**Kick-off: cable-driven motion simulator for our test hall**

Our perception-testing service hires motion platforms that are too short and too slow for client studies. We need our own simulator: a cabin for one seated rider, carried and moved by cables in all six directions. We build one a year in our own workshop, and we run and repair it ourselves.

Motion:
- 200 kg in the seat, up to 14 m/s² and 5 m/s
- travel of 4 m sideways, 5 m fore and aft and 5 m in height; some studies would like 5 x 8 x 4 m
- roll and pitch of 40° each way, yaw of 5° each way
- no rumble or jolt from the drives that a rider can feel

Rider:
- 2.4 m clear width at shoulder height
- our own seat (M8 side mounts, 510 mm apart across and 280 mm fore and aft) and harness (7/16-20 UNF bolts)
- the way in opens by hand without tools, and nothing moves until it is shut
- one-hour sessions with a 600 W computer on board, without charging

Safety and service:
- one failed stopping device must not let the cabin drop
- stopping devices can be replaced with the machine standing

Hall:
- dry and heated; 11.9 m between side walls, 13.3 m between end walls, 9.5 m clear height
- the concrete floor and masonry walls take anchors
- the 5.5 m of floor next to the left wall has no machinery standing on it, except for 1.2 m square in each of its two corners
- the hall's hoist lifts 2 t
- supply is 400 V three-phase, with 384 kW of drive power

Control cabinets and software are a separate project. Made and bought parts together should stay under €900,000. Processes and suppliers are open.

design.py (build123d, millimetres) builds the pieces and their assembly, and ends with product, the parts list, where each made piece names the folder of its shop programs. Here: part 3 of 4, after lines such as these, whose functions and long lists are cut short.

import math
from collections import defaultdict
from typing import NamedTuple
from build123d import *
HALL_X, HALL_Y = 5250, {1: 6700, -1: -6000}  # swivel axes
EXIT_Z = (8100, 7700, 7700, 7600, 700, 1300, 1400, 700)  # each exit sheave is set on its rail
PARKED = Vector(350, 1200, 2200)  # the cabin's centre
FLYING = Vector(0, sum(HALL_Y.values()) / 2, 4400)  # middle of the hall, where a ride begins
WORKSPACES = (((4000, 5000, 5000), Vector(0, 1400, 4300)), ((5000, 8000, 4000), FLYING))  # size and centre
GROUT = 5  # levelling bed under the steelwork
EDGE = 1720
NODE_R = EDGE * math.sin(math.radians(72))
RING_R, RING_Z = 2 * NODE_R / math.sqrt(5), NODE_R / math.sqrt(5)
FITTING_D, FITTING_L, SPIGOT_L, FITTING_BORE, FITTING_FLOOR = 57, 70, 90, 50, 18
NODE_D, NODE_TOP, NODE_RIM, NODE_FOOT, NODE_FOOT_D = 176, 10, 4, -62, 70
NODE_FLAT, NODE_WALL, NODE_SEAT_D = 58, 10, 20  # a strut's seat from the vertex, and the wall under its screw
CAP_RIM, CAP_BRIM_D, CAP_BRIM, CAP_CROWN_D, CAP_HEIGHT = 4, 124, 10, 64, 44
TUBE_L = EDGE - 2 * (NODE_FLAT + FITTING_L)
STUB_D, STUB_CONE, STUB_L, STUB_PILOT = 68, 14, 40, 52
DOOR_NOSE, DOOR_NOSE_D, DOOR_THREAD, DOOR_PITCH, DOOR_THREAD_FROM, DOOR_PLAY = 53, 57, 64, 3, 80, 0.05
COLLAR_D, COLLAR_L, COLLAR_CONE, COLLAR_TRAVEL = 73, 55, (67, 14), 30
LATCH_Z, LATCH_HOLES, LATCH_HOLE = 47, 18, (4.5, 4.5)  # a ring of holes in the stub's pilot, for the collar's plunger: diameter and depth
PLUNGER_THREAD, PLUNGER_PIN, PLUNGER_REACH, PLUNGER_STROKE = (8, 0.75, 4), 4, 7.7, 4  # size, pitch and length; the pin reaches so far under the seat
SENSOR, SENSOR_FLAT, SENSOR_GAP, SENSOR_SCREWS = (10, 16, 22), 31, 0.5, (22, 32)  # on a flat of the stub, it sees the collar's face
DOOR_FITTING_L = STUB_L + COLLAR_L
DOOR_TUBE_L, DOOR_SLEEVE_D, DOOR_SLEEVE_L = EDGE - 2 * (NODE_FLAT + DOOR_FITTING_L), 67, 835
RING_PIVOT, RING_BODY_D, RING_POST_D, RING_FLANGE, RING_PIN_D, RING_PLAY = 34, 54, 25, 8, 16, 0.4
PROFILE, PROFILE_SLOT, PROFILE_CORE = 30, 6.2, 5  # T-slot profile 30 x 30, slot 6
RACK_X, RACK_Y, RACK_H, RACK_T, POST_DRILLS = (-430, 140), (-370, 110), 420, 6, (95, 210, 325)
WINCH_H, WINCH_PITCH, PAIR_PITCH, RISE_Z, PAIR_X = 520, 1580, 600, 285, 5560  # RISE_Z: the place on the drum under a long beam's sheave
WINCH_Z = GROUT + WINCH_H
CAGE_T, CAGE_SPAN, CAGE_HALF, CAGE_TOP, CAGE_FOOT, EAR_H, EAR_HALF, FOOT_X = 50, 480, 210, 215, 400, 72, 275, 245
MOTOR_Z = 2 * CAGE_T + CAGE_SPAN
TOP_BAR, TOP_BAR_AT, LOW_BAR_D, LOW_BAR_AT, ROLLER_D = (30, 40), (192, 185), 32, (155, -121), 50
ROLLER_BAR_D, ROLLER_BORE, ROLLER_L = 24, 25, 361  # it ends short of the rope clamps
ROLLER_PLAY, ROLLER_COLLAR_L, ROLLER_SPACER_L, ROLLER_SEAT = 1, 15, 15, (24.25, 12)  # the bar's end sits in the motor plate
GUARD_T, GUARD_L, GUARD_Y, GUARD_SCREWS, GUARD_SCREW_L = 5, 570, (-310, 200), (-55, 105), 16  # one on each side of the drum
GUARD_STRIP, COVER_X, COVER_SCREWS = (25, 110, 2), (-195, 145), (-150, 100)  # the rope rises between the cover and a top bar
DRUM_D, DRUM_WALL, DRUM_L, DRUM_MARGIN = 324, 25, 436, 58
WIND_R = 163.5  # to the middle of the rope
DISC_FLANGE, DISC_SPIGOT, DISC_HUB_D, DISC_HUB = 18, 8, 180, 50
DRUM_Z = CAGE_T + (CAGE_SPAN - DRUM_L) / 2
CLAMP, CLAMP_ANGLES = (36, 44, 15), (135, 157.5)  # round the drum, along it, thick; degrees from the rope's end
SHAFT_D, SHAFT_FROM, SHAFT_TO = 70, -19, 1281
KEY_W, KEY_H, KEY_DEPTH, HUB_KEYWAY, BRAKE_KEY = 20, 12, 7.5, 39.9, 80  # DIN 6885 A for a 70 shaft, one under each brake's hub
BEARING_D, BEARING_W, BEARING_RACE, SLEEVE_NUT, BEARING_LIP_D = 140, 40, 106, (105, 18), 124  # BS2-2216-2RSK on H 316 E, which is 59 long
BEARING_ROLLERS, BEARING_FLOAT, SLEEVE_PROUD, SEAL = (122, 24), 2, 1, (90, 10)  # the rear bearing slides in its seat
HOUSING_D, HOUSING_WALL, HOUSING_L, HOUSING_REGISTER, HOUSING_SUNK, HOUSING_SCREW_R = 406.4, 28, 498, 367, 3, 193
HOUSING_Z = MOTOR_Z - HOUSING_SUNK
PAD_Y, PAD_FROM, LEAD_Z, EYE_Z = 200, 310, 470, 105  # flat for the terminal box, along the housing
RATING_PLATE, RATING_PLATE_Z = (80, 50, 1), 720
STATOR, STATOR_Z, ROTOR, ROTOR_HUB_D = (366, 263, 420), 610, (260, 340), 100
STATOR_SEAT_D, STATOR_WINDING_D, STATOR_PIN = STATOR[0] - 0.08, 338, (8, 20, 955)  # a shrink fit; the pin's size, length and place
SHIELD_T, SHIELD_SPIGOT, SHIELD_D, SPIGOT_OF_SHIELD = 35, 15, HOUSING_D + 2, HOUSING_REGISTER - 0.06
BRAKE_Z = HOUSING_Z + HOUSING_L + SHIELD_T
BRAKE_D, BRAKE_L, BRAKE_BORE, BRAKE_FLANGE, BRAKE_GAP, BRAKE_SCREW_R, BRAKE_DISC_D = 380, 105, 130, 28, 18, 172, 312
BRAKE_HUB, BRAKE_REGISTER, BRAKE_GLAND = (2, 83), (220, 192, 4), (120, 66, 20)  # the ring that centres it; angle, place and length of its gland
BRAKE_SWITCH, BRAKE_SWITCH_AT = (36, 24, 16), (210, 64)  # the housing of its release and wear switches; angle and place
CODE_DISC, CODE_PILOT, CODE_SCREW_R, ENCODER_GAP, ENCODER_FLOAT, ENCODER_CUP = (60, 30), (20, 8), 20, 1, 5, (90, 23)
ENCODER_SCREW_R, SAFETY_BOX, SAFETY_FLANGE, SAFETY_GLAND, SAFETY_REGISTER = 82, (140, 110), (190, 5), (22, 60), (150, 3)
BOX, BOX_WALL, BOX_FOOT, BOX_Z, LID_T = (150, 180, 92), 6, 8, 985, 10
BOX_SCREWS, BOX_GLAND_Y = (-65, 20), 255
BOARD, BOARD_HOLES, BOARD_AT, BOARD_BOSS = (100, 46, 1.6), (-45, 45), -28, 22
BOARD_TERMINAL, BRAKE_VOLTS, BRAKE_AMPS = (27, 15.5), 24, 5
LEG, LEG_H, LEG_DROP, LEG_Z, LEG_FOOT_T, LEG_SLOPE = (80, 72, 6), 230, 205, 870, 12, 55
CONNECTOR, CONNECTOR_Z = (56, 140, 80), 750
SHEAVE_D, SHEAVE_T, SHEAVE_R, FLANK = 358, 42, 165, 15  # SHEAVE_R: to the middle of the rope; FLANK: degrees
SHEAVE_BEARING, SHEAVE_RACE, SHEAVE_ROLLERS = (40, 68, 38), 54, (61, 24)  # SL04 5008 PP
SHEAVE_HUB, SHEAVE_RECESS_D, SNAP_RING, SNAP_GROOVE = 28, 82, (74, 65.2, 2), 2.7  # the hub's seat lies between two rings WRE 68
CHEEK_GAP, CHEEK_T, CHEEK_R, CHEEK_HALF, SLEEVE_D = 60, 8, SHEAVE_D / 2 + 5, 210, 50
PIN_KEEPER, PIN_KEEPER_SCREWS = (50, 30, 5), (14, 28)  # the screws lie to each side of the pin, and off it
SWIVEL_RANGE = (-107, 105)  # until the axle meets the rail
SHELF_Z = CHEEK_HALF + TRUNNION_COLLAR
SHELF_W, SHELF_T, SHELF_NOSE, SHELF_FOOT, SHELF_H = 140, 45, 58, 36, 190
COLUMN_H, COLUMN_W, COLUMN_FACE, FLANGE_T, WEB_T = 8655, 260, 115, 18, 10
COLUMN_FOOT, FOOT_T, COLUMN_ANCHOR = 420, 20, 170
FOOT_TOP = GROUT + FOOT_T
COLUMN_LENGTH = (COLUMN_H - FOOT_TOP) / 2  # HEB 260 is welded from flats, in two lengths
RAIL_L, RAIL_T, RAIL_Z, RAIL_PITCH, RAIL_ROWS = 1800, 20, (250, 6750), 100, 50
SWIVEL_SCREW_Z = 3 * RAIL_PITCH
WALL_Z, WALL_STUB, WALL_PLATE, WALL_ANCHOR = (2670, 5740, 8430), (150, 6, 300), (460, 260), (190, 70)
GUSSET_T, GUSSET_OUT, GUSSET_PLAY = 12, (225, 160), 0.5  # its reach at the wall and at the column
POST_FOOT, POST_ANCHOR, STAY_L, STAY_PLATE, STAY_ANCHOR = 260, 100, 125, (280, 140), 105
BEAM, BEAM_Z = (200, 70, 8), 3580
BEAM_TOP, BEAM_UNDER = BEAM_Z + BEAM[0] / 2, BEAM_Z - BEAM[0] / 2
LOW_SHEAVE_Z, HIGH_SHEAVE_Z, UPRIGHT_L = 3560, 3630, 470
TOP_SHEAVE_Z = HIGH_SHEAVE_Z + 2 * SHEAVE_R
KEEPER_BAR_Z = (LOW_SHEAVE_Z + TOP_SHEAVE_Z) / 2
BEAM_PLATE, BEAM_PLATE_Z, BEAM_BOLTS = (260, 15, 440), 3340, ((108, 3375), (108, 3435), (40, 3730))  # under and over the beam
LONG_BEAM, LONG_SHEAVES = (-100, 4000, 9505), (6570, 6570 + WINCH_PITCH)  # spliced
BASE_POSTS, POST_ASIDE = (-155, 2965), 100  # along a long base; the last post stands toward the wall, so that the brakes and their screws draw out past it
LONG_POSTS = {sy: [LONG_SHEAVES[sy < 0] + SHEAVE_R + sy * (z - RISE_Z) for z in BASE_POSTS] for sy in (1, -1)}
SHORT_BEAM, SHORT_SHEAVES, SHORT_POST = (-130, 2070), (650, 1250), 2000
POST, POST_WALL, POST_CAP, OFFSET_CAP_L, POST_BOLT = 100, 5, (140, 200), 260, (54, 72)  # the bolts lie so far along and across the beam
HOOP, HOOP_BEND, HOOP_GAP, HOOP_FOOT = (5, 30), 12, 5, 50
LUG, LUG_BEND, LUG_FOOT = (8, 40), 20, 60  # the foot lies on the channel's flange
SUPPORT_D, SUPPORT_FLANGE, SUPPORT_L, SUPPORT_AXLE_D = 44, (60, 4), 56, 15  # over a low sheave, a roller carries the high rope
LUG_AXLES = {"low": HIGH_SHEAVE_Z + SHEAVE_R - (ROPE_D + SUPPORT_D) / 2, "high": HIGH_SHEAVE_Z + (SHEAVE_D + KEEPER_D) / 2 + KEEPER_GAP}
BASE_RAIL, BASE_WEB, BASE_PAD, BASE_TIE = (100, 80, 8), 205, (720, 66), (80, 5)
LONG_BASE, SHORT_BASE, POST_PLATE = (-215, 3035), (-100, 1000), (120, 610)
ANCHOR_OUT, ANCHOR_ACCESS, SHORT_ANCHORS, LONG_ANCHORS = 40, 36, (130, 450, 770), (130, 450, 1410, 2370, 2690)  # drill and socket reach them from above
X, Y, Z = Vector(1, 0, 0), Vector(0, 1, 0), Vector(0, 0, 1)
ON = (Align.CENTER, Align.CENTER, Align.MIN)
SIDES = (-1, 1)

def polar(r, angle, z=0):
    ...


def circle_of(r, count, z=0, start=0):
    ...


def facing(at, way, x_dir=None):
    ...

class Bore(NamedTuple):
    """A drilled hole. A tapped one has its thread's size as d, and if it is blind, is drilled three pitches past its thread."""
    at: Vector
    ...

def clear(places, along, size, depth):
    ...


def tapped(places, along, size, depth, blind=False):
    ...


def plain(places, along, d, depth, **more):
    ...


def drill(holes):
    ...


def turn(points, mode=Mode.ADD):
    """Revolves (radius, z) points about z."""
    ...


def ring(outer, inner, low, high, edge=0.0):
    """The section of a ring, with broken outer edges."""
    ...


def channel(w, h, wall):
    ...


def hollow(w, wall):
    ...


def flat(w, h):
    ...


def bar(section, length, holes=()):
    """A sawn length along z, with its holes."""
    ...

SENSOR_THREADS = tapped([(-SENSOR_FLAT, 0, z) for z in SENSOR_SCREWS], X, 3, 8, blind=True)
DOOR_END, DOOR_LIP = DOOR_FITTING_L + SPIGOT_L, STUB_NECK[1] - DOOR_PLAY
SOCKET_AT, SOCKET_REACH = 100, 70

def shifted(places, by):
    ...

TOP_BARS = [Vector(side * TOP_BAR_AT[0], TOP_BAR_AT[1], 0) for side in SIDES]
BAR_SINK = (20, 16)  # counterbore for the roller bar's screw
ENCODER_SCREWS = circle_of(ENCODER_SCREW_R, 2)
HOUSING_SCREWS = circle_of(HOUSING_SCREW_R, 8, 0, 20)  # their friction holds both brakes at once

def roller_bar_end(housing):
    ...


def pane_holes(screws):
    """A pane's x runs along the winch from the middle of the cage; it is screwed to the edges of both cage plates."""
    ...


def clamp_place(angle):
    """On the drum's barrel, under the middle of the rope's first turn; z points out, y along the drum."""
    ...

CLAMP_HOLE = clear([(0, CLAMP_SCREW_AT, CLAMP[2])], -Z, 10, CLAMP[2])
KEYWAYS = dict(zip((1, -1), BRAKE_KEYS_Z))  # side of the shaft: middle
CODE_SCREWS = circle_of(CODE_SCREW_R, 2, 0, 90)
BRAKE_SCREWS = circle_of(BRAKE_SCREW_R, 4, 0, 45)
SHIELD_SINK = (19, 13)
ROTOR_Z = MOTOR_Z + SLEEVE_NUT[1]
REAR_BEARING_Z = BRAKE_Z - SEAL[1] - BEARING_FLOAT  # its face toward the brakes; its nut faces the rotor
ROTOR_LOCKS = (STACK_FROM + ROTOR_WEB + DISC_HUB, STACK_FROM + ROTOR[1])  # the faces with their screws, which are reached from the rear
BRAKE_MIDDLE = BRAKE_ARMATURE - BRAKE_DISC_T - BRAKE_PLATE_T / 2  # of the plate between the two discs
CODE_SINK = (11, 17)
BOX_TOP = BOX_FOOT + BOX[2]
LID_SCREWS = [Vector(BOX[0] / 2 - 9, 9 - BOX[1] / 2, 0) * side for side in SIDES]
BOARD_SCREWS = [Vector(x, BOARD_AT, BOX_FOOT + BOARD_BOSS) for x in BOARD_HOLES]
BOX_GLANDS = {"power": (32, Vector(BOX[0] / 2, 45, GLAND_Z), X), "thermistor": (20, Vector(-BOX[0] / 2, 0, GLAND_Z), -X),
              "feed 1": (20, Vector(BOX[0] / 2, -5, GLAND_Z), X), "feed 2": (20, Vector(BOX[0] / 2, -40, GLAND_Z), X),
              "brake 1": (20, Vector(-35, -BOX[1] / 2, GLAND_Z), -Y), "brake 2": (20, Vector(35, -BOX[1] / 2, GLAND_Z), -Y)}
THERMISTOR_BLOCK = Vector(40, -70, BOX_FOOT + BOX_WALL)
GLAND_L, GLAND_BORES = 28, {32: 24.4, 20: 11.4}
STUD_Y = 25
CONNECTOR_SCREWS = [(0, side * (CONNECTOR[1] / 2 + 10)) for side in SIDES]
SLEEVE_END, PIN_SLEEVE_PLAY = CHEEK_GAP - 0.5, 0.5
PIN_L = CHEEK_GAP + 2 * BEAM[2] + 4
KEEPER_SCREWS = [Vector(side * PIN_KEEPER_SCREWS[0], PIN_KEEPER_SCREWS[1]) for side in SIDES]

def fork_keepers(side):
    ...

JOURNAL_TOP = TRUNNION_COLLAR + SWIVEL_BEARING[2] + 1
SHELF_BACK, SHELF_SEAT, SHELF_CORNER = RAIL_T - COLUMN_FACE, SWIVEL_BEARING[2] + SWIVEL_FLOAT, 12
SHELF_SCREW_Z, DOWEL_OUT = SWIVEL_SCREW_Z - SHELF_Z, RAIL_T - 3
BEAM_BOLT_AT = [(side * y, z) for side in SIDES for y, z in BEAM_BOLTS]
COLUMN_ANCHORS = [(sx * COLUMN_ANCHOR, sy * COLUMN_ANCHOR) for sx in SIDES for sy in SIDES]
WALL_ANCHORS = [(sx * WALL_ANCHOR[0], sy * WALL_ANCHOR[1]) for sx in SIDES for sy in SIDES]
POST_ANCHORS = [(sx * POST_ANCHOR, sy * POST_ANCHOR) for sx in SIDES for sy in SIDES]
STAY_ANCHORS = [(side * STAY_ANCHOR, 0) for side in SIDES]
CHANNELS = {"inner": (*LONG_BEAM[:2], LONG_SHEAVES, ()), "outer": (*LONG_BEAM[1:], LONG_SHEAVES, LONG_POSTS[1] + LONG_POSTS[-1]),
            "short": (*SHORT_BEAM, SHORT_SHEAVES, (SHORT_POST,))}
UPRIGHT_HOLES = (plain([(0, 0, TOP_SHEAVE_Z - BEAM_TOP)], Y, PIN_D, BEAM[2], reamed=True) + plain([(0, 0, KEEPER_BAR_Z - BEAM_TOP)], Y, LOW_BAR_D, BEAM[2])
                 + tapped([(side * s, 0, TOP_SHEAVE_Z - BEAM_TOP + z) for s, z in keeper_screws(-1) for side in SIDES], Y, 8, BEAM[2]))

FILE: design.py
def make_upright():
    return bar(channel(*BEAM), UPRIGHT_L, UPRIGHT_HOLES)


KEEPER_BAR_L = CHEEK_GAP + 2 * BEAM[2] + 12


def make_keeper_bar():
    """Lies between the two column sheaves, 5 mm from each rim, and keeps both ropes in their grooves"""
    with BuildPart() as part:
        Cylinder(LOW_BAR_D / 2, KEEPER_BAR_L, align=ON)
    return part.part


HOOP_HALF = CHEEK_GAP / 2 + 10
HOOP_RISE = (SHEAVE_D - BEAM[0]) / 2 + HOOP_GAP + HOOP[0] / 2  # off the uprights' flanges


def make_side_hoop():
    """Keeps the rope in the groove of the upper column sheave."""
    with BuildPart() as part:
        with BuildLine(Plane.XZ) as path:
            half = [(HOOP_HALF, HOOP_RISE), (HOOP_HALF, HOOP[0] / 2), (HOOP_HALF + HOOP_FOOT, HOOP[0] / 2)]
            FilletPolyline(*[(-x, z) for x, z in reversed(half)], *half, radius=HOOP_BEND)
        with BuildSketch(Plane((-HOOP_HALF - HOOP_FOOT, 0, HOOP[0] / 2), x_dir=Z, z_dir=X)):
            Rectangle(*HOOP)
        sweep(path=path.line)
    return part.part


def lug_height(kind):
    return LUG_AXLES[kind] - BEAM_TOP + LUG[1] / 2


def lug_hole(kind):
    return clear([(-LUG[0] / 2, 0, LUG_AXLES[kind] - BEAM_TOP)], X, 8, LUG[0])


def lug(kind):
    with BuildPart() as part:
        with BuildLine(Plane.XZ) as path:
            FilletPolyline((LUG_FOOT, LUG[0] / 2), (0, LUG[0] / 2), (0, lug_height(kind)), radius=LUG_BEND)
        with BuildSketch(Plane((LUG_FOOT, 0, LUG[0] / 2), x_dir=Z, z_dir=-X)):
            Rectangle(*LUG)
        sweep(path=path.line)
        drill(lug_hole(kind))
    return part.part


def make_low_lug():
    """A pair stands on the beam, over a low sheave, and holds the support roller."""
    return lug("low")


def make_high_lug():
    """A pair holds the keeper over a high sheave."""
    return lug("high")


SUPPORT_THREADS = [hole for side in SIDES for hole in tapped([Z * side * CHEEK_GAP / 2], Z * -side, 8, 16, blind=True)]


def make_support_roller():
    """The high rope rolls on its top. Its underside, 5 off the rim, keeps the low rope in the sheave's groove."""
    with BuildPart() as part:
        (flange, thick), end = SUPPORT_FLANGE, SUPPORT_L / 2
        half = [(SUPPORT_D / 2, end - thick), (flange / 2, end - thick + 1), (flange / 2, end), (SUPPORT_AXLE_D / 2 + 0.05, end)]
        turn(half + [(r, -z) for r, z in reversed(half)])
    return part.part


def make_support_axle():
    """With the inner rings of the roller's bearings."""
    with BuildPart() as part:
        Cylinder(SUPPORT_AXLE_D / 2 + 3, CHEEK_GAP)
        turn(ring(SUPPORT_D, SUPPORT_AXLE_D, -SUPPORT_L / 2 - 0.1, SUPPORT_L / 2 + 0.1), Mode.SUBTRACT)
        drill(SUPPORT_THREADS)
    return part.part


def vent(width, wall, z):
    """Lets the air out of a hollow section that is welded shut."""
    return [Bore(Vector(0, width / 2, z), -Y, 6, wall + 1)]


BASE_TOP = BASE_RAIL[0] + FOOT_T
POST_L = BEAM_UNDER - FOOT_T - BASE_TOP - GROUT
FLOOR_POST_L = BEAM_UNDER - FOOT_T - FOOT_TOP
POST_VENT = vent(POST, POST_WALL, 60)
POST_CAP_THREADS = tapped([(a * POST_BOLT[0], FOOT_T / 2, POST_CAP[1] / 2 + b * POST_BOLT[1]) for a in SIDES for b in SIDES], -Y, 12, FOOT_T)


def make_post():
    return bar(hollow(POST, POST_WALL), POST_L, POST_VENT)


def make_floor_post():
    return bar(hollow(POST, POST_WALL), FLOOR_POST_L, POST_VENT)


def make_post_cap():
    return bar(flat(POST_CAP[0], FOOT_T), POST_CAP[1], POST_CAP_THREADS)


def make_offset_cap():
    """Reaches from the post that stands aside to the beam."""
    return bar(flat(POST_CAP[0], FOOT_T), OFFSET_CAP_L, POST_CAP_THREADS)


def make_post_plate():
    return bar(flat(POST_PLATE[0], FOOT_T), POST_PLATE[1])


def base_rail_holes(base, anchors, winches):
    """A base rail lies along z with its back at y = 0 and x up. It is drilled alike from both ends, so that it serves on either side."""
    sockets = [k * WINCH_PITCH + CONNECTOR_Z + y - base[0] for k in range(winches) for _, y in CONNECTOR_SCREWS]
    return (clear([(-BASE_RAIL[0] / 2, ANCHOR_OUT, z - base[0]) for z in anchors], X, 16, BASE_RAIL[2])
            + plain([(BASE_RAIL[0] / 2, ANCHOR_OUT, z - base[0]) for z in anchors], -X, ANCHOR_ACCESS, BASE_RAIL[2])
            + tapped([(BASE_RAIL[0] / 2, ANCHOR_OUT, z) for s in sockets for z in (s, base[1] - base[0] - s)], -X, 6, BASE_RAIL[2]))


LONG_RAIL_HOLES, SHORT_RAIL_HOLES = base_rail_holes(LONG_BASE, LONG_ANCHORS, 2), base_rail_holes(SHORT_BASE, SHORT_ANCHORS, 1)
PAD_START = (MOTOR_Z - BASE_PAD[0]) / 2
PAD_HOLES = (tapped([(0, FOOT_T / 2, z - PAD_START) for z in (CAGE_T / 2, MOTOR_Z - CAGE_T / 2)], -Y, 16, FOOT_T)
             + plain([(0, FOOT_T / 2, z - PAD_START) for z in SHORT_ANCHORS[:2]], -Y, ANCHOR_ACCESS, FOOT_T))


def make_long_rail():
    return bar(channel(*BASE_RAIL), LONG_BASE[1] - LONG_BASE[0], LONG_RAIL_HOLES)


def make_short_rail():
    return bar(channel(*BASE_RAIL), SHORT_BASE[1] - SHORT_BASE[0], SHORT_RAIL_HOLES)


def make_base_tie():
    return bar(hollow(*BASE_TIE), 2 * BASE_WEB, vent(*BASE_TIE, BASE_WEB))


def make_base_pad():
    return bar(flat(BASE_PAD[1], FOOT_T), BASE_PAD[0], PAD_HOLES)


# ======== Ropes and their kinematics

class Rope(NamedTuple):
    """Ropes 1 to 4 run from the lower ring to high pulleys, 5 to 8 from the upper ring to low ones."""
    number: int
    sx: int  # its corner of the hall
    sy: int
    high: bool
    node_angle: int

    @property
    def node(self):
        return polar(RING_R, self.node_angle, -RING_Z if self.high else RING_Z)

    @property
    def exit(self):
        return Vector(self.sx * HALL_X, HALL_Y[self.sy], EXIT_Z[self.number - 1])

    @property
    def beam_sheave(self):
        return Vector((LONG_SHEAVES if self.sx < 0 else SHORT_SHEAVES)[self.high], 0, HIGH_SHEAVE_Z if self.high else LOW_SHEAVE_Z)

    @property
    def second(self):
        """Its winch is the second on a long base."""
        return self.sx < 0 and self.high == (self.sy > 0)

    @property
    def column_sheave(self):
        return Vector(SHEAVE_R, 0, TOP_SHEAVE_Z if self.high else LOW_SHEAVE_Z)


CORNERS = [(-1, 1), (1, 1), (1, -1), (-1, -1)]
ROPES = [Rope(k + 1, *CORNERS[k % 4], k < 4, angle) for k, angle in enumerate((162, 18, 306, 234, 126, 54, -18, 198))]


def point(frame, p):
    return (frame * Pos(Vector(p))).position


def direction(frame, v):
    return point(frame, v) - frame.position


def angle_about(axis, a, b):
    return math.degrees(math.atan2(a.cross(b).dot(axis), a.dot(b)))


def column_frame(sx, sy):
    return Pos(sx * HALL_X, HALL_Y[sy], 0) * Rot(0, 0, 0 if sx < 0 else 180)


def beam_frame(sx, sy):
    """x runs from the swivel axis along the beam: along the end wall on the left, along the side wall on the right."""
    return Pos(sx * HALL_X, HALL_Y[sy], 0) * Rot(0, 0, 0 if sx < 0 else -90 * sy)


def winch_frame(rope):
    rise = point(beam_frame(rope.sx, rope.sy), rope.beam_sheave + X * SHEAVE_R)
    if rope.sx < 0:
        return facing((rise.X - rope.sy * RISE_Z, rise.Y - rope.sy * WIND_R, WINCH_Z), X * rope.sy, Y * rope.sy)
    return facing((PAIR_X, rise.Y + WIND_R, WINCH_Z), -X, -Y)


class Lay(NamedTuple):
    """How a rope lies between its exit sheave and its hoist ring."""
    pivot: Vector  # of the bail
    bolt: Vector  # axis of the hoist ring
    pins: Vector  # axis of the bail
    heading: Vector  # of the swivel fork
    way: Vector  # of the free span, toward the cabin
    free: float
    wrap: float
    swivel: float
    slope: float
    twist: float
    fold: float
    ring: float


def lay(rope, cabin):
    """Inverse kinematics of one rope for a place of the cabin."""
    bolt = direction(cabin, rope.node.normalized())
    pivot = cabin.position + bolt * (NODE_R + NODE_TOP + CAP_HEIGHT + RING_PIVOT)
    span = pivot - rope.exit
    heading = Vector(span.X, span.Y, 0).normalized()
    out, sign = span.dot(heading) - SHEAVE_R, -1 if rope.high else 1
    free = math.sqrt(out ** 2 + span.Z ** 2 - SHEAVE_R ** 2)
    slope = math.atan2(span.Z, out) + sign * math.atan2(SHEAVE_R, free)
    way = heading * math.cos(slope) + Z * math.sin(slope)
    pins = bolt.cross(-way).normalized()
    level = direction(cabin, Z).cross(bolt)
    return Lay(pivot, bolt, pins, heading, way, free, 90 + sign * math.degrees(slope), angle_about(Z, X, heading), math.degrees(slope),
               angle_about(way, heading.cross(Z), pins), angle_about(pins, bolt, -way), angle_about(bolt, level, pins))


def cabin_place(x, y, z, roll=0, pitch=0, yaw=0):
    return Pos(x, y, z) * Rot(0, 0, yaw) * Rot(pitch, 0, 0) * Rot(0, roll, 0)


def paid_out(rope, cabin):
    now, parked = lay(rope, cabin), lay(rope, Pos(PARKED))
    return now.free - parked.free + SHEAVE_R * math.radians(now.wrap - parked.wrap)


def joint_values(cabin):
    """What the controller commands, and how the passive joints answer."""
    values = {}
    for rope in ROPES:
        k, now, parked, run = rope.number, lay(rope, cabin), lay(rope, Pos(PARKED)), paid_out(rope, cabin)
        change = {name: (getattr(now, name) - getattr(parked, name) + 180) % 360 - 180 for name in ("swivel", "slope", "twist", "fold", "ring")}
        values |= {f"winch {k}": math.degrees(run / WIND_R), f"beam sheave {k}": math.degrees(run / SHEAVE_R), f"column sheave {k}": math.degrees(run / SHEAVE_R),
                   f"swivel {k}": change["swivel"], f"exit sheave {k}": change["slope"], f"ring {k}" + ".turn" * (k == 1): change["ring"], f"bail {k}": change["fold"]}
        if k == 1:
            values["twist 1"] = change["twist"]
    return {name: round(value, 2) for name, value in values.items()}


def stroke(rope):
    """Rope paid out from the parked place, least and most, over the corners of the workspaces."""
    corners = [centre + Vector(sx * x, sy * y, sz * z) / 2 for (x, y, z), centre in WORKSPACES for sx in SIDES for sy in SIDES for sz in SIDES]
    runs = [paid_out(rope, Pos(corner)) for corner in corners]
    return [100 * math.floor(min(runs) / 100), 100 * math.ceil(max(runs) / 100)]


# A flight: x, y, z, roll, pitch, yaw, seconds. It lifts off, climbs forward, banks both ways, dives and parks.
FLIGHT = [(*FLYING, 0, 0, 0, 0.8), (400, -1200, 4600, 0, -20, 0, 0.6), (700, -2700, 4800, 0, -25, 0, 0.6), (900, -900, 4400, -15, -10, 5, 0.6),
          (0, 100, 4200, -30, 0, 0, 0.5), (0, 300, 4500, 30, 0, 0, 0.7), (-1300, 2400, 4800, 10, 10, -5, 0.8), (-400, 1600, 3500, 0, 35, 0, 0.7),
          (*PARKED, 0, 0, 0, 0.7)]


def flight():
    return [{"move": joint_values(cabin_place(*pose)), "seconds": seconds, "steady": True} for *pose, seconds in FLIGHT]


# ======== Assembly

PLACES, BODIES, JOINS, JOINTS, COUPLES, LEADS, MOUNTED = defaultdict(list), defaultdict(list), [], [], [], [], []


def listed(v):
    return [round(c, 5) for c in v]


class Bench:
    """Places copies in one frame, and keeps the order in which they go together."""

    def __init__(self, frame, body="frame", steps=None):
        self.frame, self.body, self.steps = frame, body, [] if steps is None else steps

    def within(self, place, body=None):
        return Bench(self.frame * place, body or self.body, self.steps)

    def aside(self, place=Location(), body=None):
        return Bench(self.frame * place, body or self.body)

    def copy(self, piece, place, body=None):
        PLACES[piece].append(self.frame * place)
        name = f"{piece}-{len(PLACES[piece])}"
        BODIES[body or self.body].append(name)
        return name

    def step(self, names, way=Z, travel=100):
        moves = {"path": [listed(direction(self.frame, move)) for move in way]} if isinstance(way, list) else {"from": listed(direction(self.frame, way)), "travel": travel}
        self.steps.append({"put": list(names), **(moves if self.steps else {})})
        return names

    def fit(self, piece, place, way=Z, travel=100, body=None):
        return self.step([self.copy(piece, place, body)], way, travel)[0]

    def fit_all(self, piece, places, way=Z, travel=100):
        return self.step([self.copy(piece, place) for place in places], way, travel)

    def screw(self, piece, seats, way, travel=None, aside=None):
        """aside: the move that brings a screw in line with its hole, where it can't come straight."""
        travel = travel or (int(piece.rpartition("x")[2]) + 3 if "x" in piece else 30)
        return self.fit_all(piece, [facing(seat, way) for seat in seats], way if aside is None else [way * travel, aside], travel)

    def unit(self, fixed, moving, place, body, way, travel):
        """A bought unit's two parts, in one step."""
        return self.step([self.copy(fixed, place), self.copy(moving, place, body)], way, travel)

    def take(self, name, other, way=Z, travel=100):
        self.steps.append({"group": name, "steps": other.steps})
        self.step(["@" + name], way, travel) if len(self.steps) > 1 else self.steps.append({"put": ["@" + name]})

    def hinge(self, name, on, moves, at, axis, **more):
        JOINTS.append({"name": name, "type": "hinge", "on": on, "moves": moves, "at": listed(point(self.frame, at)), "axis": listed(direction(self.frame, axis)), **more})

    def spot(self, at, way, body=None):
        return [body or self.body, listed(point(self.frame, at)), listed(direction(self.frame, Vector(way).normalized()))]

    def lead(self, d, finish, *through):
        LEADS.append({"d": d, "finish": finish, "through": [p if isinstance(p[0], str) else self.spot(*p) for p in through]})


def join(how, first, *others):
    JOINS.extend([first, other, how] for other in others)


FLIP = Rot(180, 0, 0)
EARTH = "#b4c828 plastic"


def anchor(site, name, weldment, foot, places):
    """Stands a weldment on its grout, and drives the anchors through its foot."""
    site.take(name, weldment)
    MOUNTED.extend([foot, *site.fit_all("Foot anchor", [Pos(at) for at in places])])


def build_column(hall, sx, sy):
    site = hall.within(column_frame(sx, sy))
    shop, middle, back = site.aside(), -COLUMN_FACE - COLUMN_W / 2, -COLUMN_FACE - COLUMN_W
    foot = shop.fit("Column foot", facing((middle, COLUMN_FOOT / 2, FOOT_TOP - FOOT_T / 2), -Y, X))
    below, ties, wall = [foot] * 3, [], back - WALL_STUB[2] - FOOT_T
    for k, front in enumerate(("Low flange", "Plain flange")):
        z = FOOT_TOP + k * COLUMN_LENGTH
        lengths = [shop.fit("Column web", Pos(middle, 0, z)), shop.fit(front, Pos(-COLUMN_FACE - FLANGE_T / 2, 0, z), X), shop.fit("Plain flange", Pos(back + FLANGE_T / 2, 0, z), -X)]
        join("weld", *lengths)
        for pair in zip(lengths, below):
            join("weld", *pair)
        for level in (level for level in WALL_Z if z < level < z + COLUMN_LENGTH):
            stub = shop.fit("Wall stub", facing((back, 0, level), -X, Y), -X)
            ties.append(shop.fit("Wall plate", Pos(wall + FOOT_T / 2, 0, level - WALL_PLATE[1] / 2) * Rot(0, 0, 90), -X))
            join("weld", stub, lengths[2], ties[-1])
            for side in SIDES:
                join("weld", shop.fit("Tie gusset", facing((0, 0, level - side * GUSSET_T / 2), Z * side, X), Y * side, 250), stub, ties[-1], *lengths)
        join("weld", lengths[1], shop.fit("Pulley rail", Pos(RAIL_T / 2 - COLUMN_FACE, 0, RAIL_Z[k]), X))
        below = lengths
    anchor(site, f"column {len(PLACES['Column foot'])}", shop, foot, shifted(COLUMN_ANCHORS, X * middle))
    for plate, level in zip(ties, WALL_Z):  # the resin that bonds an anchor into the wall also fills its hole in the plate
        join("glue", plate, *site.screw("Wall anchor", [(wall - GROUT, y, level + z) for y, z in WALL_ANCHORS], X, 60))


def build_base(hall, rope):
    """In the frame of its first winch. A long base carries two winches and the posts of its beam; its last post is stayed to the end wall."""
    site, long = hall.within(winch_frame(rope)), rope.sx < 0
    shop, floor = site.aside(), -WINCH_H
    (start, end), anchors, kind = (LONG_BASE, LONG_ANCHORS, "Long rail") if long else (SHORT_BASE, SHORT_ANCHORS, "Short rail")
    middle = floor + BASE_RAIL[0] / 2
    rails = [shop.fit(kind, facing((BASE_WEB, middle, end), -Z, Y))]
    ties = shop.fit_all("Base tie", [facing((-BASE_WEB, middle, z), X, -Z) for z in ((start + 60, (start + end) / 2, end - 60) if long else (start + 60, end - 60))], -X)
    rails.append(shop.fit(kind, facing((-BASE_WEB, middle, start), Z, Y), -X))
    for rail, side in zip(rails, (1, -1)):
        pads = [Pos(side * FOOT_X, floor + BASE_TOP - FOOT_T / 2, PAD_START + k * WINCH_PITCH) for k in range(1 + long)]
        join("weld", rail, *ties, *shop.fit_all("Base pad", pads, Y))
    for z, aside, cap in zip(BASE_POSTS, (0, POST_ASIDE), ("Post cap", "Offset cap")) if long else ():
        plate = shop.fit("Post plate", facing((-BASE_WEB - BASE_RAIL[1], floor + BASE_TOP - FOOT_T / 2, z), X, -Z), Y)
        post = shop.fit("Post", facing((WIND_R + aside, floor + BASE_TOP, z), Y, Z), Y)
        join("weld", plate, post, *rails)
        join("weld", post, shop.fit(cap, facing((WIND_R - POST_CAP[1] / 2, BEAM_UNDER - WINCH_Z - FOOT_T / 2, z), X, -Z), Y))
    if long:
        root = Vector(WIND_R + POST_ASIDE + POST / 2, WALL_Z[0] - WINCH_Z, z)
        stay = shop.fit("Post stay", facing(root, X, Z), X)
        plate = shop.fit("Stay plate", facing(root + Vector(STAY_L + FOOT_T / 2, -STAY_PLATE[1] / 2, 0), Y, Z), X)
        join("weld", stay, post, plate)
    site.take(f"base {len(PLACES['Base pad'])}", shop, Y)
    MOUNTED.extend(rails + site.screw("Rail anchor", [(side * (BASE_WEB + ANCHOR_OUT), floor - GROUT, z) for side in SIDES for z in anchors], Y, 160))
    if long:
        join("glue", plate, *site.screw("Wall anchor", [root + Vector(STAY_L + FOOT_T + GROUT, 0, z) for z, _ in STAY_ANCHORS], -X, 60))


def build_sheave(bench, name, place, way, travel, on_pin=False):
    """A sheave with its hub, bearing, sleeve and sleeve ring; it turns about z of its place."""
    shop = bench.aside(place * Pos(0, 0, -PIN_SLEEVE_PLAY * on_pin))
    sheave, hub = shop.fit("Sheave", Location(), body=name), shop.fit("Sheave hub", Location(), Z, 50, name)
    inner, outer = shop.unit("Sheave bearing inner", "Sheave bearing outer", Location(), name, Z, 50)
    join("press", hub, sheave, outer)
    shop.fit("Snap ring", Pos(0, 0, -SHEAVE_HUB / 2), -Z, 15, name)
    carrier = shop.fit("Pin sleeve" if on_pin else "Sheave sleeve", Pos(0, 0, -CHEEK_GAP / 2), -Z, CHEEK_GAP + 10)
    join("press", carrier, inner, shop.fit("Sleeve ring", Pos(0, 0, SHEAVE_BEARING[2] / 2), Z, 20))
    bench.take(name, shop, way, travel)


def build_beam(hall, sx, sy):
    site, column = hall.within(beam_frame(sx, sy)), hall.within(column_frame(sx, sy))
    shop, inward = site.aside(), Y * -sy
    kinds, posts = (("inner", "outer"), LONG_POSTS[sy]) if sx < 0 else (("short",), (SHORT_POST,))
    if sx > 0:
        stand = site.aside(Pos(SHORT_POST, 0, 0))
        foot = stand.fit("Post foot", facing((0, POST_FOOT / 2, FOOT_TOP - FOOT_T / 2), -Y, X))
        post = stand.fit("Floor post", Pos(0, 0, FOOT_TOP))
        join("weld", post, foot, stand.fit("Post cap", facing((0, POST_CAP[1] / 2, BEAM_UNDER - FOOT_T / 2), -Y, X)))
        anchor(site, f"post {len(PLACES['Floor post'])}", stand, foot, shifted(POST_ANCHORS, X * SHORT_POST))
    to_column = shop.frame.inverse() * column.frame
    plate = shop.fit("Beam plate", to_column * Pos(BEAM_PLATE[1] / 2 - COLUMN_FACE, 0, BEAM_PLATE_Z) * Rot(0, 0, 90))
    sides, uprights = {}, []
    for hand in (-sy, sy):
        sides[hand] = [shop.fit(f"{kind.title()} channel {'left' if hand > 0 else 'right'}", facing((CHANNELS[kind][0], -hand * CHEEK_GAP / 2, BEAM_Z), X, Z * hand)) for kind in kinds]
        uprights.append(shop.fit("Upright", facing((SHEAVE_R, -hand * CHEEK_GAP / 2, BEAM_TOP), Z, X * -hand)))
        join("weld", *sides[hand], uprights[-1], *([plate] if sx < 0 or hand == -sy else []))
    if sx > 0:
        join("weld", plate, uprights[0])
        join("weld", shop.fit("Beam tie", Pos(SHORT_BEAM[0] + FOOT_T / 2, 0, BEAM_UNDER), -X), *sides[1], *sides[-1])
    join("weld", shop.fit("Keeper bar", facing((SHEAVE_R, -KEEPER_BAR_L / 2, KEEPER_BAR_Z), Y), inward, 160), *uprights)
    join("weld", shop.fit("Side hoop", facing((SHEAVE_R - BEAM[0] / 2, 0, TOP_SHEAVE_Z), -X, Y)), *uprights)
    ropes = [rope for rope in ROPES if (rope.sx, rope.sy) == (sx, sy)]
    for rope in ropes:
        kind = "high" if rope.high else "low"
        for hand in SIDES:
            join("weld", sides[hand][-1], shop.fit(f"{kind.title()} lug", Pos(rope.beam_sheave.X, -hand * (CHEEK_GAP + LUG[0]) / 2, BEAM_TOP) * Rot(0, 0, -90 * hand)))
        axle, outside = Vector(rope.beam_sheave.X, 0, LUG_AXLES[kind]), inward * (CHEEK_GAP / 2 + LUG[0])
        if rope.high:
            shop.fit("Rope keeper", facing(axle - Y * CHEEK_GAP / 2, Y))
            shop.screw("Screw M8x90", [axle + outside], inward)
            shop.screw("Lock nut M8", [axle - outside], -inward)
        else:
            name = f"support {rope.number - 4}"
            shop.unit("Support axle", "Support roller", facing(axle, Y), name, Z, 100)
            for side in SIDES:
                shop.screw("Screw M8x20", [axle + outside * side], inward * side)
            shop.hinge(name, "frame", name, axle, Y)
    column.take(f"beam {len(PLACES['Beam plate'])}", shop, [Z * 5, X * 400])
    column.screw("Bolt M16x35", [(BEAM_PLATE[1] - COLUMN_FACE, y, z) for y, z in BEAM_BOLT_AT], X)
    for side in SIDES:
        site.screw("Bolt M12x25", [(post + end * POST_BOLT[0], side * POST_BOLT[1], BEAM_UNDER + BEAM[2]) for post in posts for end in SIDES], Z, aside=Y * side * 100)
    grip = inward * (CHEEK_GAP / 2 + BEAM[2])
    for rope in ropes:
        name, centre = f"beam sheave {rope.number}", rope.beam_sheave
        build_sheave(site, name, facing(centre, inward), -Z, 400)
        site.screw("Bolt M20x110", [centre + grip], inward, 200)
        site.screw("Lock nut M20", [centre - grip], -inward)
        site.hinge(name, "frame", name, centre, -Y)
        name, centre, along = f"column sheave {rope.number}", rope.column_sheave, Z if rope.high else -Z
        build_sheave(site, name, facing(centre, inward), along, 400, on_pin=True)
        pin = site.within(facing(centre + grip, inward, (-X - along).cross(inward)))
        pin.fit("Load pin", Location(), Z, PIN_L + BEAM[1])
        pin.fit("Pin keeper", Location(), [Y * 10, Z * 100])
        pin.screw("Screw M8x16", shifted(KEEPER_SCREWS, Z * PIN_KEEPER[2]), Z, 60)
        site.hinge(name, "frame", name, centre, Y * along.Z)


def build_swivel(hall, rope):
    k, parked = rope.number, lay(rope, Pos(PARKED))
    site = hall.within(column_frame(rope.sx, rope.sy) * Pos(0, 0, rope.exit.Z))
    fork = Bench(facing(rope.exit, Z, parked.heading), f"fork {k}")
    half, grip, axle = CHEEK_GAP / 2, CHEEK_GAP / 2 + CHEEK_T, X * SHEAVE_R
    cheeks = [fork.fit("Fork cheek", facing((0, grip, 0), -Y, X))]
    ends = [Pos(0, 0, CHEEK_HALF), Pos(0, 0, -CHEEK_HALF) * FLIP]
    trunnions = fork.fit_all("Trunnion", ends, -Y)
    cheeks.append(fork.fit("Fork cheek", facing((0, -half, 0), -Y, X), -Y))
    for cheek in cheeks:
        join("weld", cheek, *trunnions)
    build_sheave(fork, f"exit sheave {k}", facing(axle, Y), X, 400)
    fork.screw("Bolt M20x110", [axle - Y * grip], -Y)
    fork.screw("Lock nut M20", [axle + Y * grip], Y)
    keepers = [Vector(at.X, 0, at.Y) for at in fork_keepers(1 if rope.high else -1)]
    for at in keepers:
        fork.fit("Rope keeper", facing(at - Y * half, Y), (at - axle).normalized() if at.X > SHEAVE_R / 2 else -X)
    fork.screw("Screw M8x90", shifted(keepers, -Y * grip), -Y)
    fork.screw("Lock nut M8", shifted(keepers, Y * grip), Y)
    join("press", trunnions[rope.high], fork.within(ends[rope.high]).fit("Rope bush", Pos(0, 0, JOURNAL_TOP), Z, 40))
    for trunnion, side, flip in zip(trunnions, (1, -1), (Location(), FLIP)):
        held = Bench(site.frame * Pos(0, 0, side * SHELF_Z) * flip, "frame", fork.steps)
        join("press", held.unit("Swivel bearing outer", "Swivel bearing inner", Location(), fork.body, Z, 60)[1], trunnion)
        bracket = held.fit("Swivel bracket", Location(), Z, 60)
        join("press", bracket, held.fit("Bracket dowel", facing((SHELF_BACK - DOWEL_OUT, 0, SHELF_SCREW_Z), X), -X, 30))
    site.take(f"swivel pulley {k}", fork, X, 200)
    site.screw("Screw M16x55", [(SHELF_BACK + SHELF_FOOT, y * RAIL_ROWS, z * SWIVEL_SCREW_Z) for y in SIDES for z in SIDES], X)
    out = angle_about(Z, X * -rope.sx, parked.heading)
    fork.hinge(f"swivel {k}", "frame", fork.body, (0, 0, 0), Z, range=[round(end - out) for end in SWIVEL_RANGE])
    fork.hinge(f"exit sheave {k}", fork.body, f"exit sheave {k}", axle, -Y)

def build_winch(hall, rope):
    k = rope.number
    site = hall.within(winch_frame(rope))
    shop, turning = site.aside(), f"drum {k}"
    rotor = shop.within(Location(), turning)
    near, far = DRUM_Z - DISC_FLANGE, DRUM_Z + DRUM_L + DISC_FLANGE

    def bearing(kind, place, way):
        _, inner = shop.unit(f"{kind} bearing outer", f"{kind} bearing inner", place, turning, way, 800)
        join("press", inner, shaft)  # it slides on, and grips once the nut draws its adapter sleeve up

    # Cage
    plates = [shop.fit("Motor plate", Pos(0, 0, CAGE_T + CAGE_SPAN))]
    bars = shop.fit_all("Top bar", [Pos(p + Z * CAGE_T) for p in TOP_BARS], Y) + [shop.fit("Low bar", Pos(roller_bar_end(False) + Z * CAGE_T), -X)]
    plates.append(shop.fit("Free plate", Pos(0, 0, CAGE_T) * Rot(0, 180, 0), -Z))
    for plate in plates:
        join("weld", plate, *bars)
    roller = shop.aside(Pos(*LOW_BAR_AT, CAGE_T + ROLLER_SPACER_L))
    join("weld", roller.fit("Roller bar", Location()), roller.fit("Roller collar", Pos(0, 0, ROLLER_L + 2 * ROLLER_PLAY), Z, CAGE_SPAN - ROLLER_L + 10))
    roller.fit("Pressure roller", Pos(0, 0, ROLLER_PLAY), -Z, CAGE_SPAN + 10, f"roller {k}")
    shop.take(f"roller {k}", roller, [-Z * (ROLLER_SEAT[1] + 1), X * 150])
    shop.fit("Roller spacer", Pos(*LOW_BAR_AT, CAGE_T), X)
    shop.screw("Screw M12x70", [(*LOW_BAR_AT, BAR_SINK[1])], -Z, 90)

    # The drum is lowered in between the top bars, and the shaft pushed through it.
    drum = rotor.aside()
    barrel, ends = drum.fit("Drum", Pos(0, 0, DRUM_Z)), ((Pos(0, 0, far) * FLIP, Z), (Pos(0, 0, near), -Z))
    discs = [drum.fit("Drum disc", place, way, 60) for place, way in ends]
    join("weld", barrel, *discs)
    for angle in CLAMP_ANGLES:
        clamp = drum.within(Pos(0, 0, DRUM_Z) * clamp_place(angle))
        clamp.fit("Rope clamp", Location(), Z, 20)
        clamp.screw("Sunk screw M10x35", [CLAMP_HOLE[0].at], Z)
    shop.take(f"drum {k}", drum, Y, 400)
    shaft = rotor.fit("Winch shaft", Location(), Z, 650)
    for disc, (place, way) in zip(discs, ends):
        join("press", rotor.fit("Locking assembly", place, way, 860), shaft, disc)  # it slides in, and its screws make the press fit
    bearing("Drum", Pos(0, 0, MOTOR_Z - BEARING_W), Z)
    bearing("Drum", Pos(0, 0, BEARING_W) * FLIP, -Z)

    # Motor
    magnets = rotor.fit("Rotor", Pos(0, 0, ROTOR_Z), Z, 740)
    for z in ROTOR_LOCKS:
        join("press", rotor.fit("Locking assembly", Pos(0, 0, z) * FLIP, Z, 680), shaft, magnets)
    bearing("Floating", Pos(0, 0, REAR_BEARING_Z) * FLIP, Z)
    casing = shop.aside()
    housing = casing.fit("Motor housing", Pos(0, 0, HOUSING_Z))
    join("press", housing, casing.fit("Stator pin", facing((0, PAD_Y - 0.5, STATOR_PIN[2]), -Y), Y, 30), casing.fit("Stator", Pos(0, 0, STATOR_Z), Z, 480))
    shop.take(f"stator {k}", casing, Z, 760)
    for seat in HOUSING_SCREWS:
        shop.screw("Screw M12x70", [seat + Z * (CAGE_T + CAGE_SPAN)], -Z, aside=seat)
    shield = shop.fit("Motor shield", Pos(0, 0, BRAKE_Z - SHIELD_T), Z, 280)
    shop.screw("Screw M12x45", shifted(HOUSING_SCREWS, Z * (BRAKE_Z - SHIELD_SINK[1])), Z, 65)
    join("press", shield, shop.fit("Shaft seal", Pos(0, 0, BRAKE_Z - SEAL[1]), Z, 230))

    # Brakes and encoders
    for n, (side, hub) in enumerate(zip(KEYWAYS, (Location(), Pos(0, 0, 2 * BRAKE_MIDDLE) * Rot(0, 180, 0)))):
        place = Pos(0, 0, BRAKE_Z + n * BRAKE_L)
        rotor.fit("Brake key", facing((side * (SHAFT_D / 2 - KEY_DEPTH), 0, KEYWAYS[side]), X * side, Z), [X * side * KEY_H, Z * BRAKE_L])
        _, disc = shop.step([shop.copy("Brake", place), shop.copy("Brake disc", place * hub, turning)], Z, 220)
        join("press", disc, shaft)
    end = BRAKE_Z + 2 * BRAKE_L
    shop.screw("Screw M16x240", shifted(BRAKE_SCREWS, Z * end), Z)
    for kind, place, face, way in (("Motor", Pos(0, 0, end), Pos(0, 0, SHAFT_TO), Z), ("Safety", FLIP, Pos(0, 0, SHAFT_FROM) * FLIP, -Z)):
        code = rotor.within(face)
        code.fit(f"{kind} code disc", Location(), Z, 30)
        code.screw("Screw M6x25", shifted(CODE_SCREWS, Z * (CODE_DISC[1] - CODE_SINK[1])), Z, 50)
        shop.fit(f"{kind} encoder", place, way, 60)
    shop.screw("Screw M6x16", shifted(ENCODER_SCREWS, Z * (end + 6)), Z)
    shop.screw("Screw M8x20", shifted(ENCODER_SCREWS, -Z * SAFETY_FLANGE[1]), -Z)

    # Terminal box, guards and legs
    box = shop.within(facing((0, PAD_Y, BOX_Z), Y, X))
    box.fit("Terminal box", Location())
    box.screw("Screw M8x30", [(0, -z, BOX_FOOT + BOX_WALL) for z in BOX_SCREWS], Z, 130)
    box.fit("Brake board", Pos(0, BOARD_AT, BOX_FOOT + BOARD_BOSS))
    box.screw("Screw M3x8", shifted(BOARD_SCREWS, Z * BOARD[2]), Z, 90)
    box.fit("Terminal lid", Pos(0, 0, BOX_TOP))
    box.screw("Screw M6x20", shifted(LID_SCREWS, Z * (BOX_TOP + LID_T)), Z)
    shop.fit("Eye bolt", facing((0, HOUSING_D / 2, HOUSING_Z + EYE_Z), Y, Z), Y, 30)
    join("glue", housing, shop.fit("Rating plate", Pos(0, 0, RATING_PLATE_Z), -X, 20))
    cover = shop.within(facing((0, CAGE_TOP, MOTOR_Z / 2), Y, Z))
    cover.fit("Drum cover", Location())
    cover.screw("Guard screw", shifted(pane_holes(COVER_SCREWS), Z * GUARD_T), Z)
    for side in SIDES:
        guard, holes = shop.within(facing((side * CAGE_HALF, 0, MOTOR_Z / 2), X * side, Z * -side)), pane_holes(GUARD_SCREWS)
        for hole, strip in zip(holes, guard.fit_all("Guard strip", [Pos(hole) for hole in holes], Z, 20)):
            join("glue", strip, plates[side * hole.X > 0])
        guard.fit("Drum guard", Pos(0, 0, GUARD_STRIP[2]))
        guard.screw("Guard screw", shifted(holes, Z * (GUARD_STRIP[2] + GUARD_T)), Z)
        leg = shop.aside(facing((side * HOUSING_D / 2, -LEG_DROP, LEG_Z), Y, Z * side))
        join("weld", leg.fit("Motor leg", Location()), leg.fit("Leg foot", Pos(0, 0, -LEG_FOOT_T), -Z))
        jack = Vector(side * FOOT_X, 0, LEG_Z)
        screwed = Bench(shop.frame, steps=leg.steps)
        screwed.fit("Jack", facing(jack + Y * (BASE_RAIL[0] - WINCH_H), Y), -Y, 60)
        screwed.screw("Nut M20", [jack - Y * LEG_DROP], Y, 45)
        shop.take(f"leg {len(PLACES['Motor leg'])}", leg, X * side)
        shop.screw("Screw M16x25", [(side * (HOUSING_D / 2 + LEG[2]), 0, LEG_Z)], X * side)
    site.take(f"winch {k}", shop, [Y * 150, -X * 700] if rope.sx < 0 else Y, 600)
    site.screw("Bolt M16x90", [(side * FOOT_X, EAR_H - CAGE_FOOT, z) for side in SIDES for z in (CAGE_T / 2, MOTOR_Z - CAGE_T / 2)], Y)
    socket = site.within(facing((BASE_WEB + ANCHOR_OUT, BASE_RAIL[0] - WINCH_H, CONNECTOR_Z), Y, X))
    socket.fit("Connector", Location(), Z, 60)
    socket.screw("Screw M6x12", shifted(CONNECTOR_SCREWS, Z * 6), Z)
    site.hinge(f"winch {k}", "frame", turning, (0, 0, MOTOR_Z / 2), Z, range=[round(math.degrees(run / WIND_R)) for run in stroke(rope)])
    site.hinge(f"roller {k}", "frame", f"roller {k}", (*LOW_BAR_AT, MOTOR_Z / 2), Z)
    wire_winch(site, box, socket, rope)


def wire_winch(winch, box, socket, rope):
    def inlet(x, y):
        return socket.spot((x, y, CONNECTOR[2] + 1), -Z)

    def through(gland):
        _, at, out = BOX_GLANDS[gland]
        return box.spot(at - out * 12, out), box.spot(at + out * (GLAND_L + 6), out)

    def cores(gland, terminal, plus=-1):
        """plus: the side of the terminal, along x, that takes the red core."""
        _, at, out = BOX_GLANDS[gland]
        for side, finish in ((plus, "red plastic"), (-plus, "blue plastic")):
            start, end = at - out * 12, Vector(terminal) + X * side * 2.5
            box.lead(3, finish, (start, -out), (start * 0.35 + end * 0.65 + Z * 16, end - start), (end, -Z))

    end, low = BRAKE_Z + 2 * BRAKE_L, BASE_RAIL[0] - WINCH_H + 20
    stud, board, (column, row) = BOX_FOOT + BOX_WALL + 44, BOX_FOOT + BOARD_BOSS + 20, BOARD_TERMINAL
    winding, riser, block = BOX_Z - STATOR_Z - STATOR[2] - 1, BOX_Z - HOUSING_Z - LEAD_Z - 2, THERMISTOR_BLOCK + Z * 17
    winch.lead(24, "grey plastic", box.spot((0, STUD_Y + 17, stud - 8), X), *through("power"), ((275, 130, 850), (0.2, -1, -0.55)), ((285, -150, 760), (-0.1, -1, -0.15)), inlet(0, 20))
    for x in (-32, 0, 32):
        box.lead(6, "black plastic", ((x / 5, winding, -44), -Y), ((x / 5, riser, -24), Z), ((x / 5, riser, 35), Z), ((x * 0.7, -22, 78), Y), ((x, STUD_Y, stud), -Z))
    box.lead(3, "white plastic", ((0, winding, -54), -Y), ((0, riser - 6, -24), Z), ((0, riser - 6, 28), Z), (block + Vector(-22, 0, 16), X), (block - X * 6, -Z))
    cores("thermistor", block + X * 6)
    over_motor = [(polar(HOUSING_D / 2 + 8, angle, z), polar(1, angle - 90, -0.3)) for angle, z in ((95, 865), (65, 840), (35, 810), (5, 785))]
    winch.lead(8, "white plastic", *through("thermistor"), ((-135, 230, 935), (0, -0.4, -1)), ((-90, 200, 880), (1, 0.2, -0.4)), *over_motor, ((235, -200, 720), (0.15, -1, -0.2)), inlet(12, 52))
    for n, side in enumerate(SIDES):
        feed, coil, z = f"feed {n + 1}", f"brake {n + 1}", BRAKE_Z + n * BRAKE_L
        cores(feed, (side * column, BOARD_AT + row, board), side)  # the channels are mirrored: plus is the outer pole of each
        cores(coil, (side * column, BOARD_AT - row, board), side)
        winch.lead(11, "grey plastic", *through(feed), ((232, 60, 995 + 30 * n), (0.2, -1, -0.1)), ((215, -200, 975 + 30 * n), (-0.2, -1, -0.2)),
                   ((180 - 14 * n, low + 70, 915), (0, -0.3, -1)), ((205, low + 110 - 16 * n, 825), (0.6, 0.1, -1)), inlet(-12, -30 - 20 * n))
        gland, way = polar(BRAKE_D / 2 + BRAKE_GLAND[2] + 1, BRAKE_GLAND[0], z + BRAKE_GLAND[1]), -polar(1, BRAKE_GLAND[0])
        winch.lead(11, "grey plastic", *through(coil), ((-90 + 25 * n, 285 + 5 * n, z + 40 - 45 * n), (-0.85, 0.1, 0.5)), (gland - way * 55 - Z * 10, (0, -1, 0.4)), (gland, way))
        down = polar(1, BRAKE_SWITCH_AT[0] + 90)
        switch = polar(BRAKE_D / 2 + 7, BRAKE_SWITCH_AT[0], z + BRAKE_SWITCH_AT[1]) + down * (BRAKE_SWITCH[1] / 2 + 1)
        winch.lead(5, "grey plastic", (switch, down), ((-70, -270, z + 20), (0.7, -0.6, -0.4)), ((70, low + 25 + 8 * n, 1020), (0.4, 0, -1)), ((140, low + 50 + 8 * n, 890), (0.3, 0.3, -1)),
                   ((220, low + 135 + 8 * n, 820), (0.8, 0.1, -0.6)), inlet(12, -50 - 8 * n))
    winch.lead(9, "white plastic", ((0, -82, end + 45), -Y), ((20, -220, end + 30), (0.1, -1, -0.3)), ((110, low + 10, end - 120), (0.3, 0, -1)), ((170, low + 40, 920), -Z),
               ((215, low + 125, 800), (0.6, 0.1, -1)), inlet(10, -35))
    winch.lead(8, "grey plastic", ((0, -SAFETY_BOX[0] / 2 - SAFETY_GLAND[0] - 1, -SAFETY_GLAND[1]), -Y), ((20, -280, -SAFETY_GLAND[1]), -Y), ((60, low + 40, 20), Z), ((80, low + 40, 600), Z),
               ((200, low + 110, 670), (1, 0.2, 0.4)), inlet(-10, 52))
    # Earth bonds from motor to cage, and from cage to base; their ring lugs and screws are left out
    winch.lead(6, EARTH, (polar(HOUSING_D / 2 + 1, 125, MOTOR_Z + 90), polar(1, 125, -1)), (polar(HOUSING_D / 2 + 25, 127, MOTOR_Z + 45), -Z), ((-150, 190, MOTOR_Z + 1), -Z))
    winch.lead(6, EARTH, ((-185, -300, MOTOR_Z + 1), Z), ((-215, -340, MOTOR_Z + 90), (-0.3, -1, 0.4)), ((-240, low - 19, MOTOR_Z + 130), -Y))

    # The load pin's lead loops along the beam, and comes down beside a post.
    beam, inward = Bench(beam_frame(rope.sx, rope.sy)), Y * -rope.sy
    head = rope.column_sheave + inward * (CHEEK_GAP / 2 + BEAM[2] + 51)
    tray = inward * (CHEEK_GAP / 2 + 35 + 12 * rope.high) + Z * (BEAM_UNDER + 45)
    post, back = (LONG_POSTS[rope.sy][rope.second], -X * rope.sy) if rope.sx < 0 else (SHORT_POST, -X)
    over, off = X * post + back * 130 + inward * 125, POST / 2 + 8
    if rope.sx < 0:
        drop = X * post + back * 70 - inward * (POST_ASIDE if rope.second else off)
        toward = -1 if rope.second else 1
        rest = [(drop + Z * 380, -Z), socket.spot((75, toward * (400 if rope.second else 850), 40), Y * -toward), socket.spot((70, toward * 150, 110), (-0.3, -toward, 0.6))]
    else:
        drop, gap, floor = X * post + back * 70 - inward * (off + 10 * rope.high), PAIR_PITCH / 2, 6 - WINCH_Z
        rest = [(drop + Z * 300, -Z), (drop - inward * 220 + X * 70 + Z * 6, -inward), (drop - inward * 480 - X * 60 + Z * 6, -X), winch.spot((gap + 110 * rope.sy, floor, -240), X * -rope.sy),
                winch.spot((gap, floor + 25, -140), (0, 0.6, 1)), winch.spot((gap, low, 50), Z), winch.spot((gap, low, 520), Z), winch.spot((gap, -300, 630), (0, 1, 1)),
                winch.spot((gap - 12, -235, 715), (-0.3, 0, 1))]
    beam.lead(9, "grey plastic", (head, inward), (head + inward * 50 - X * 110 - Z * 90, -Z), (tray + inward * 70 + X * 150 - Z * 40, X), (tray + X * 480, X),
              (tray + X * (over.X - 270), X), (over + Z * (BEAM_UNDER - 30), -Z), (drop + Z * (BEAM_UNDER - 400), -Z), *rest, inlet(12, -8))
    if rope.second:  # the beam's earth bond to its last post
        beam.lead(6, EARTH, (X * post - back * 70 + inward * (CHEEK_GAP / 2 + BEAM[2] + 1) + Z * BEAM_Z, inward), (X * post - back * 120 + inward * 125 + Z * (BEAM_UNDER + 30), -Z),
                  (X * post - back * 150 + inward * 20 + Z * (BEAM_UNDER - 90), -inward - Z * 0.5), (X * post - back * (POST / 2 + 1) - inward * POST_ASIDE + Z * (BEAM_UNDER - 140), back))


def build_strut(cabin, a, b):
    """From node b to node a; x points out of the cabin."""
    shop, padded = cabin.aside(facing(b, a - b, a + b)), (a, b) == (NODES[3], NODES[0])
    tube = shop.fit("Truss tube", Pos(0, 0, NODE_FLAT + FITTING_L))
    if padded:
        join("glue", tube, shop.fit("Foam pad", Pos(0, 0, 130), Z, TUBE_L))
    fittings = [shop.fit("End fitting", place, way, SPIGOT_L + 10) for place, way in STRUT_ENDS]
    join("glue", tube, *fittings)
    if padded:
        join("clamp", fittings[0], shop.fit("Lead socket", Pos(0, 0, SOCKET_AT), -Z, 70))
    return shop


def build_door(cabin, a, b):
    """The strut in front of the seat. It is built locked on its stubs, and bolted in like the others; with both collars screwed back it pulls out of the cabin."""
    shop, collars, undone = cabin.aside(facing(b, a - b, a + b), "door"), ("door collar 1", "door collar 2"), 360 * COLLAR_TRAVEL // DOOR_PITCH
    shop.hinge("door", "cabin", "door", Z * EDGE / 2, X, type="slide", range=[0, DOOR_THREAD], comes_out=True, after=dict.fromkeys(collars, undone))
    tube = shop.fit("Door tube", Pos(0, 0, NODE_FLAT + DOOR_FITTING_L))
    join("glue", tube, shop.fit("Door sleeve", Pos(0, 0, NODE_FLAT + DOOR_FITTING_L + COLLAR_TRAVEL), -Z, DOOR_SLEEVE_L + 2 * COLLAR_TRAVEL))
    for name, (place, way) in zip(collars, STRUT_ENDS):
        end, latch, seat = shop.aside(place), name.replace("collar", "latch"), Vector(-COLLAR_D / 2, 0, LATCH_Z)
        join("glue", tube, end.fit("Door fitting", Location()))
        stub, collar = end.fit("Door stub", Location(), -X, DOOR_THREAD, "cabin"), end.fit("Door collar", Pos(0, 0, STUB_L), Z, DOOR_END, name)
        plunger = end.within(Location(), name).unit("Plunger body", "Plunger pin", facing(seat, -X), latch, -X, 20)
        fixed = end.within(Location(), "cabin")
        fixed.fit("Door sensor", Location(), [-X * 1, -Z * 30, -X * 20])
        fixed.screw("Screw M3x16", [hole.at - X * SENSOR[0] for hole in SENSOR_THREADS], -X)
        shop.take(name, end, way, SPIGOT_L + 10)
        end.hinge(name, "door", name, Z * STUB_L, Z, type="screw", pitch=DOOR_PITCH, range=[0, undone], holds_by=[collar, stub], after={latch: PLUNGER_STROKE})
        end.hinge(latch, name, latch, seat, -X, type="slide", range=[0, PLUNGER_STROKE], holds_by=list(plunger))
    return shop


NODES = [Vector(0, 0, -NODE_R), *circle_of(RING_R, 5, -RING_Z, 90), *circle_of(RING_R, 5, RING_Z, -90), Vector(0, 0, NODE_R)]
STRUT_ENDS = ((Pos(0, 0, NODE_FLAT), -Z), (Pos(0, 0, EDGE - NODE_FLAT) * FLIP, Z))


def neighbours(node):
    return [other for other in NODES if abs((other - node).length - EDGE) < 1]


def node_place(node):
    out, toward = node.normalized(), neighbours(node)[0] - node
    return facing(node, out, toward - out * toward.dot(out))


def bracket_place(node):
    inward = Vector(-node.X, -node.Y, 0).normalized()
    return facing(node, inward.cross(Z * -math.copysign(1, node.Z)), inward)


def build_nodes(cabin, first, last):
    """Each node follows the struts that reach it from those already there."""
    def bolt(node, other):
        way = (node - other).normalized()
        cabin.screw("Screw M12x25", [node - way * (NODE_FLAT - NODE_WALL)], way, 110)

    for n in range(first, last):
        node = NODES[n]
        earlier = [other for other in neighbours(node) if NODES.index(other) < n]
        for other in earlier:
            build = build_door if (node, other) == (NODES[6], NODES[4]) else build_strut
            cabin.take(f"strut {NODES.index(other)} to {n}", build(cabin, node, other), (node + other).normalized(), 200)
            bolt(other, node)
        cabin.fit("Node", node_place(node), node.normalized())
        for other in earlier:
            bolt(node, other)


def down_the_post(rack, behind, z):
    """A lead's way from the deck's underside down the back of the rack's front left post."""
    x, y = RACK_X[0] - PROFILE, RACK_Y[0] + behind
    return rack.spot((x - 5, y - 60, RACK_H + RACK_T - 4), (0.2, 1, 0)), rack.spot((x + 5, y, RACK_H - 40), (0.3, 0, -1)), rack.spot((RACK_X[0] - 8, y, z), -Z)
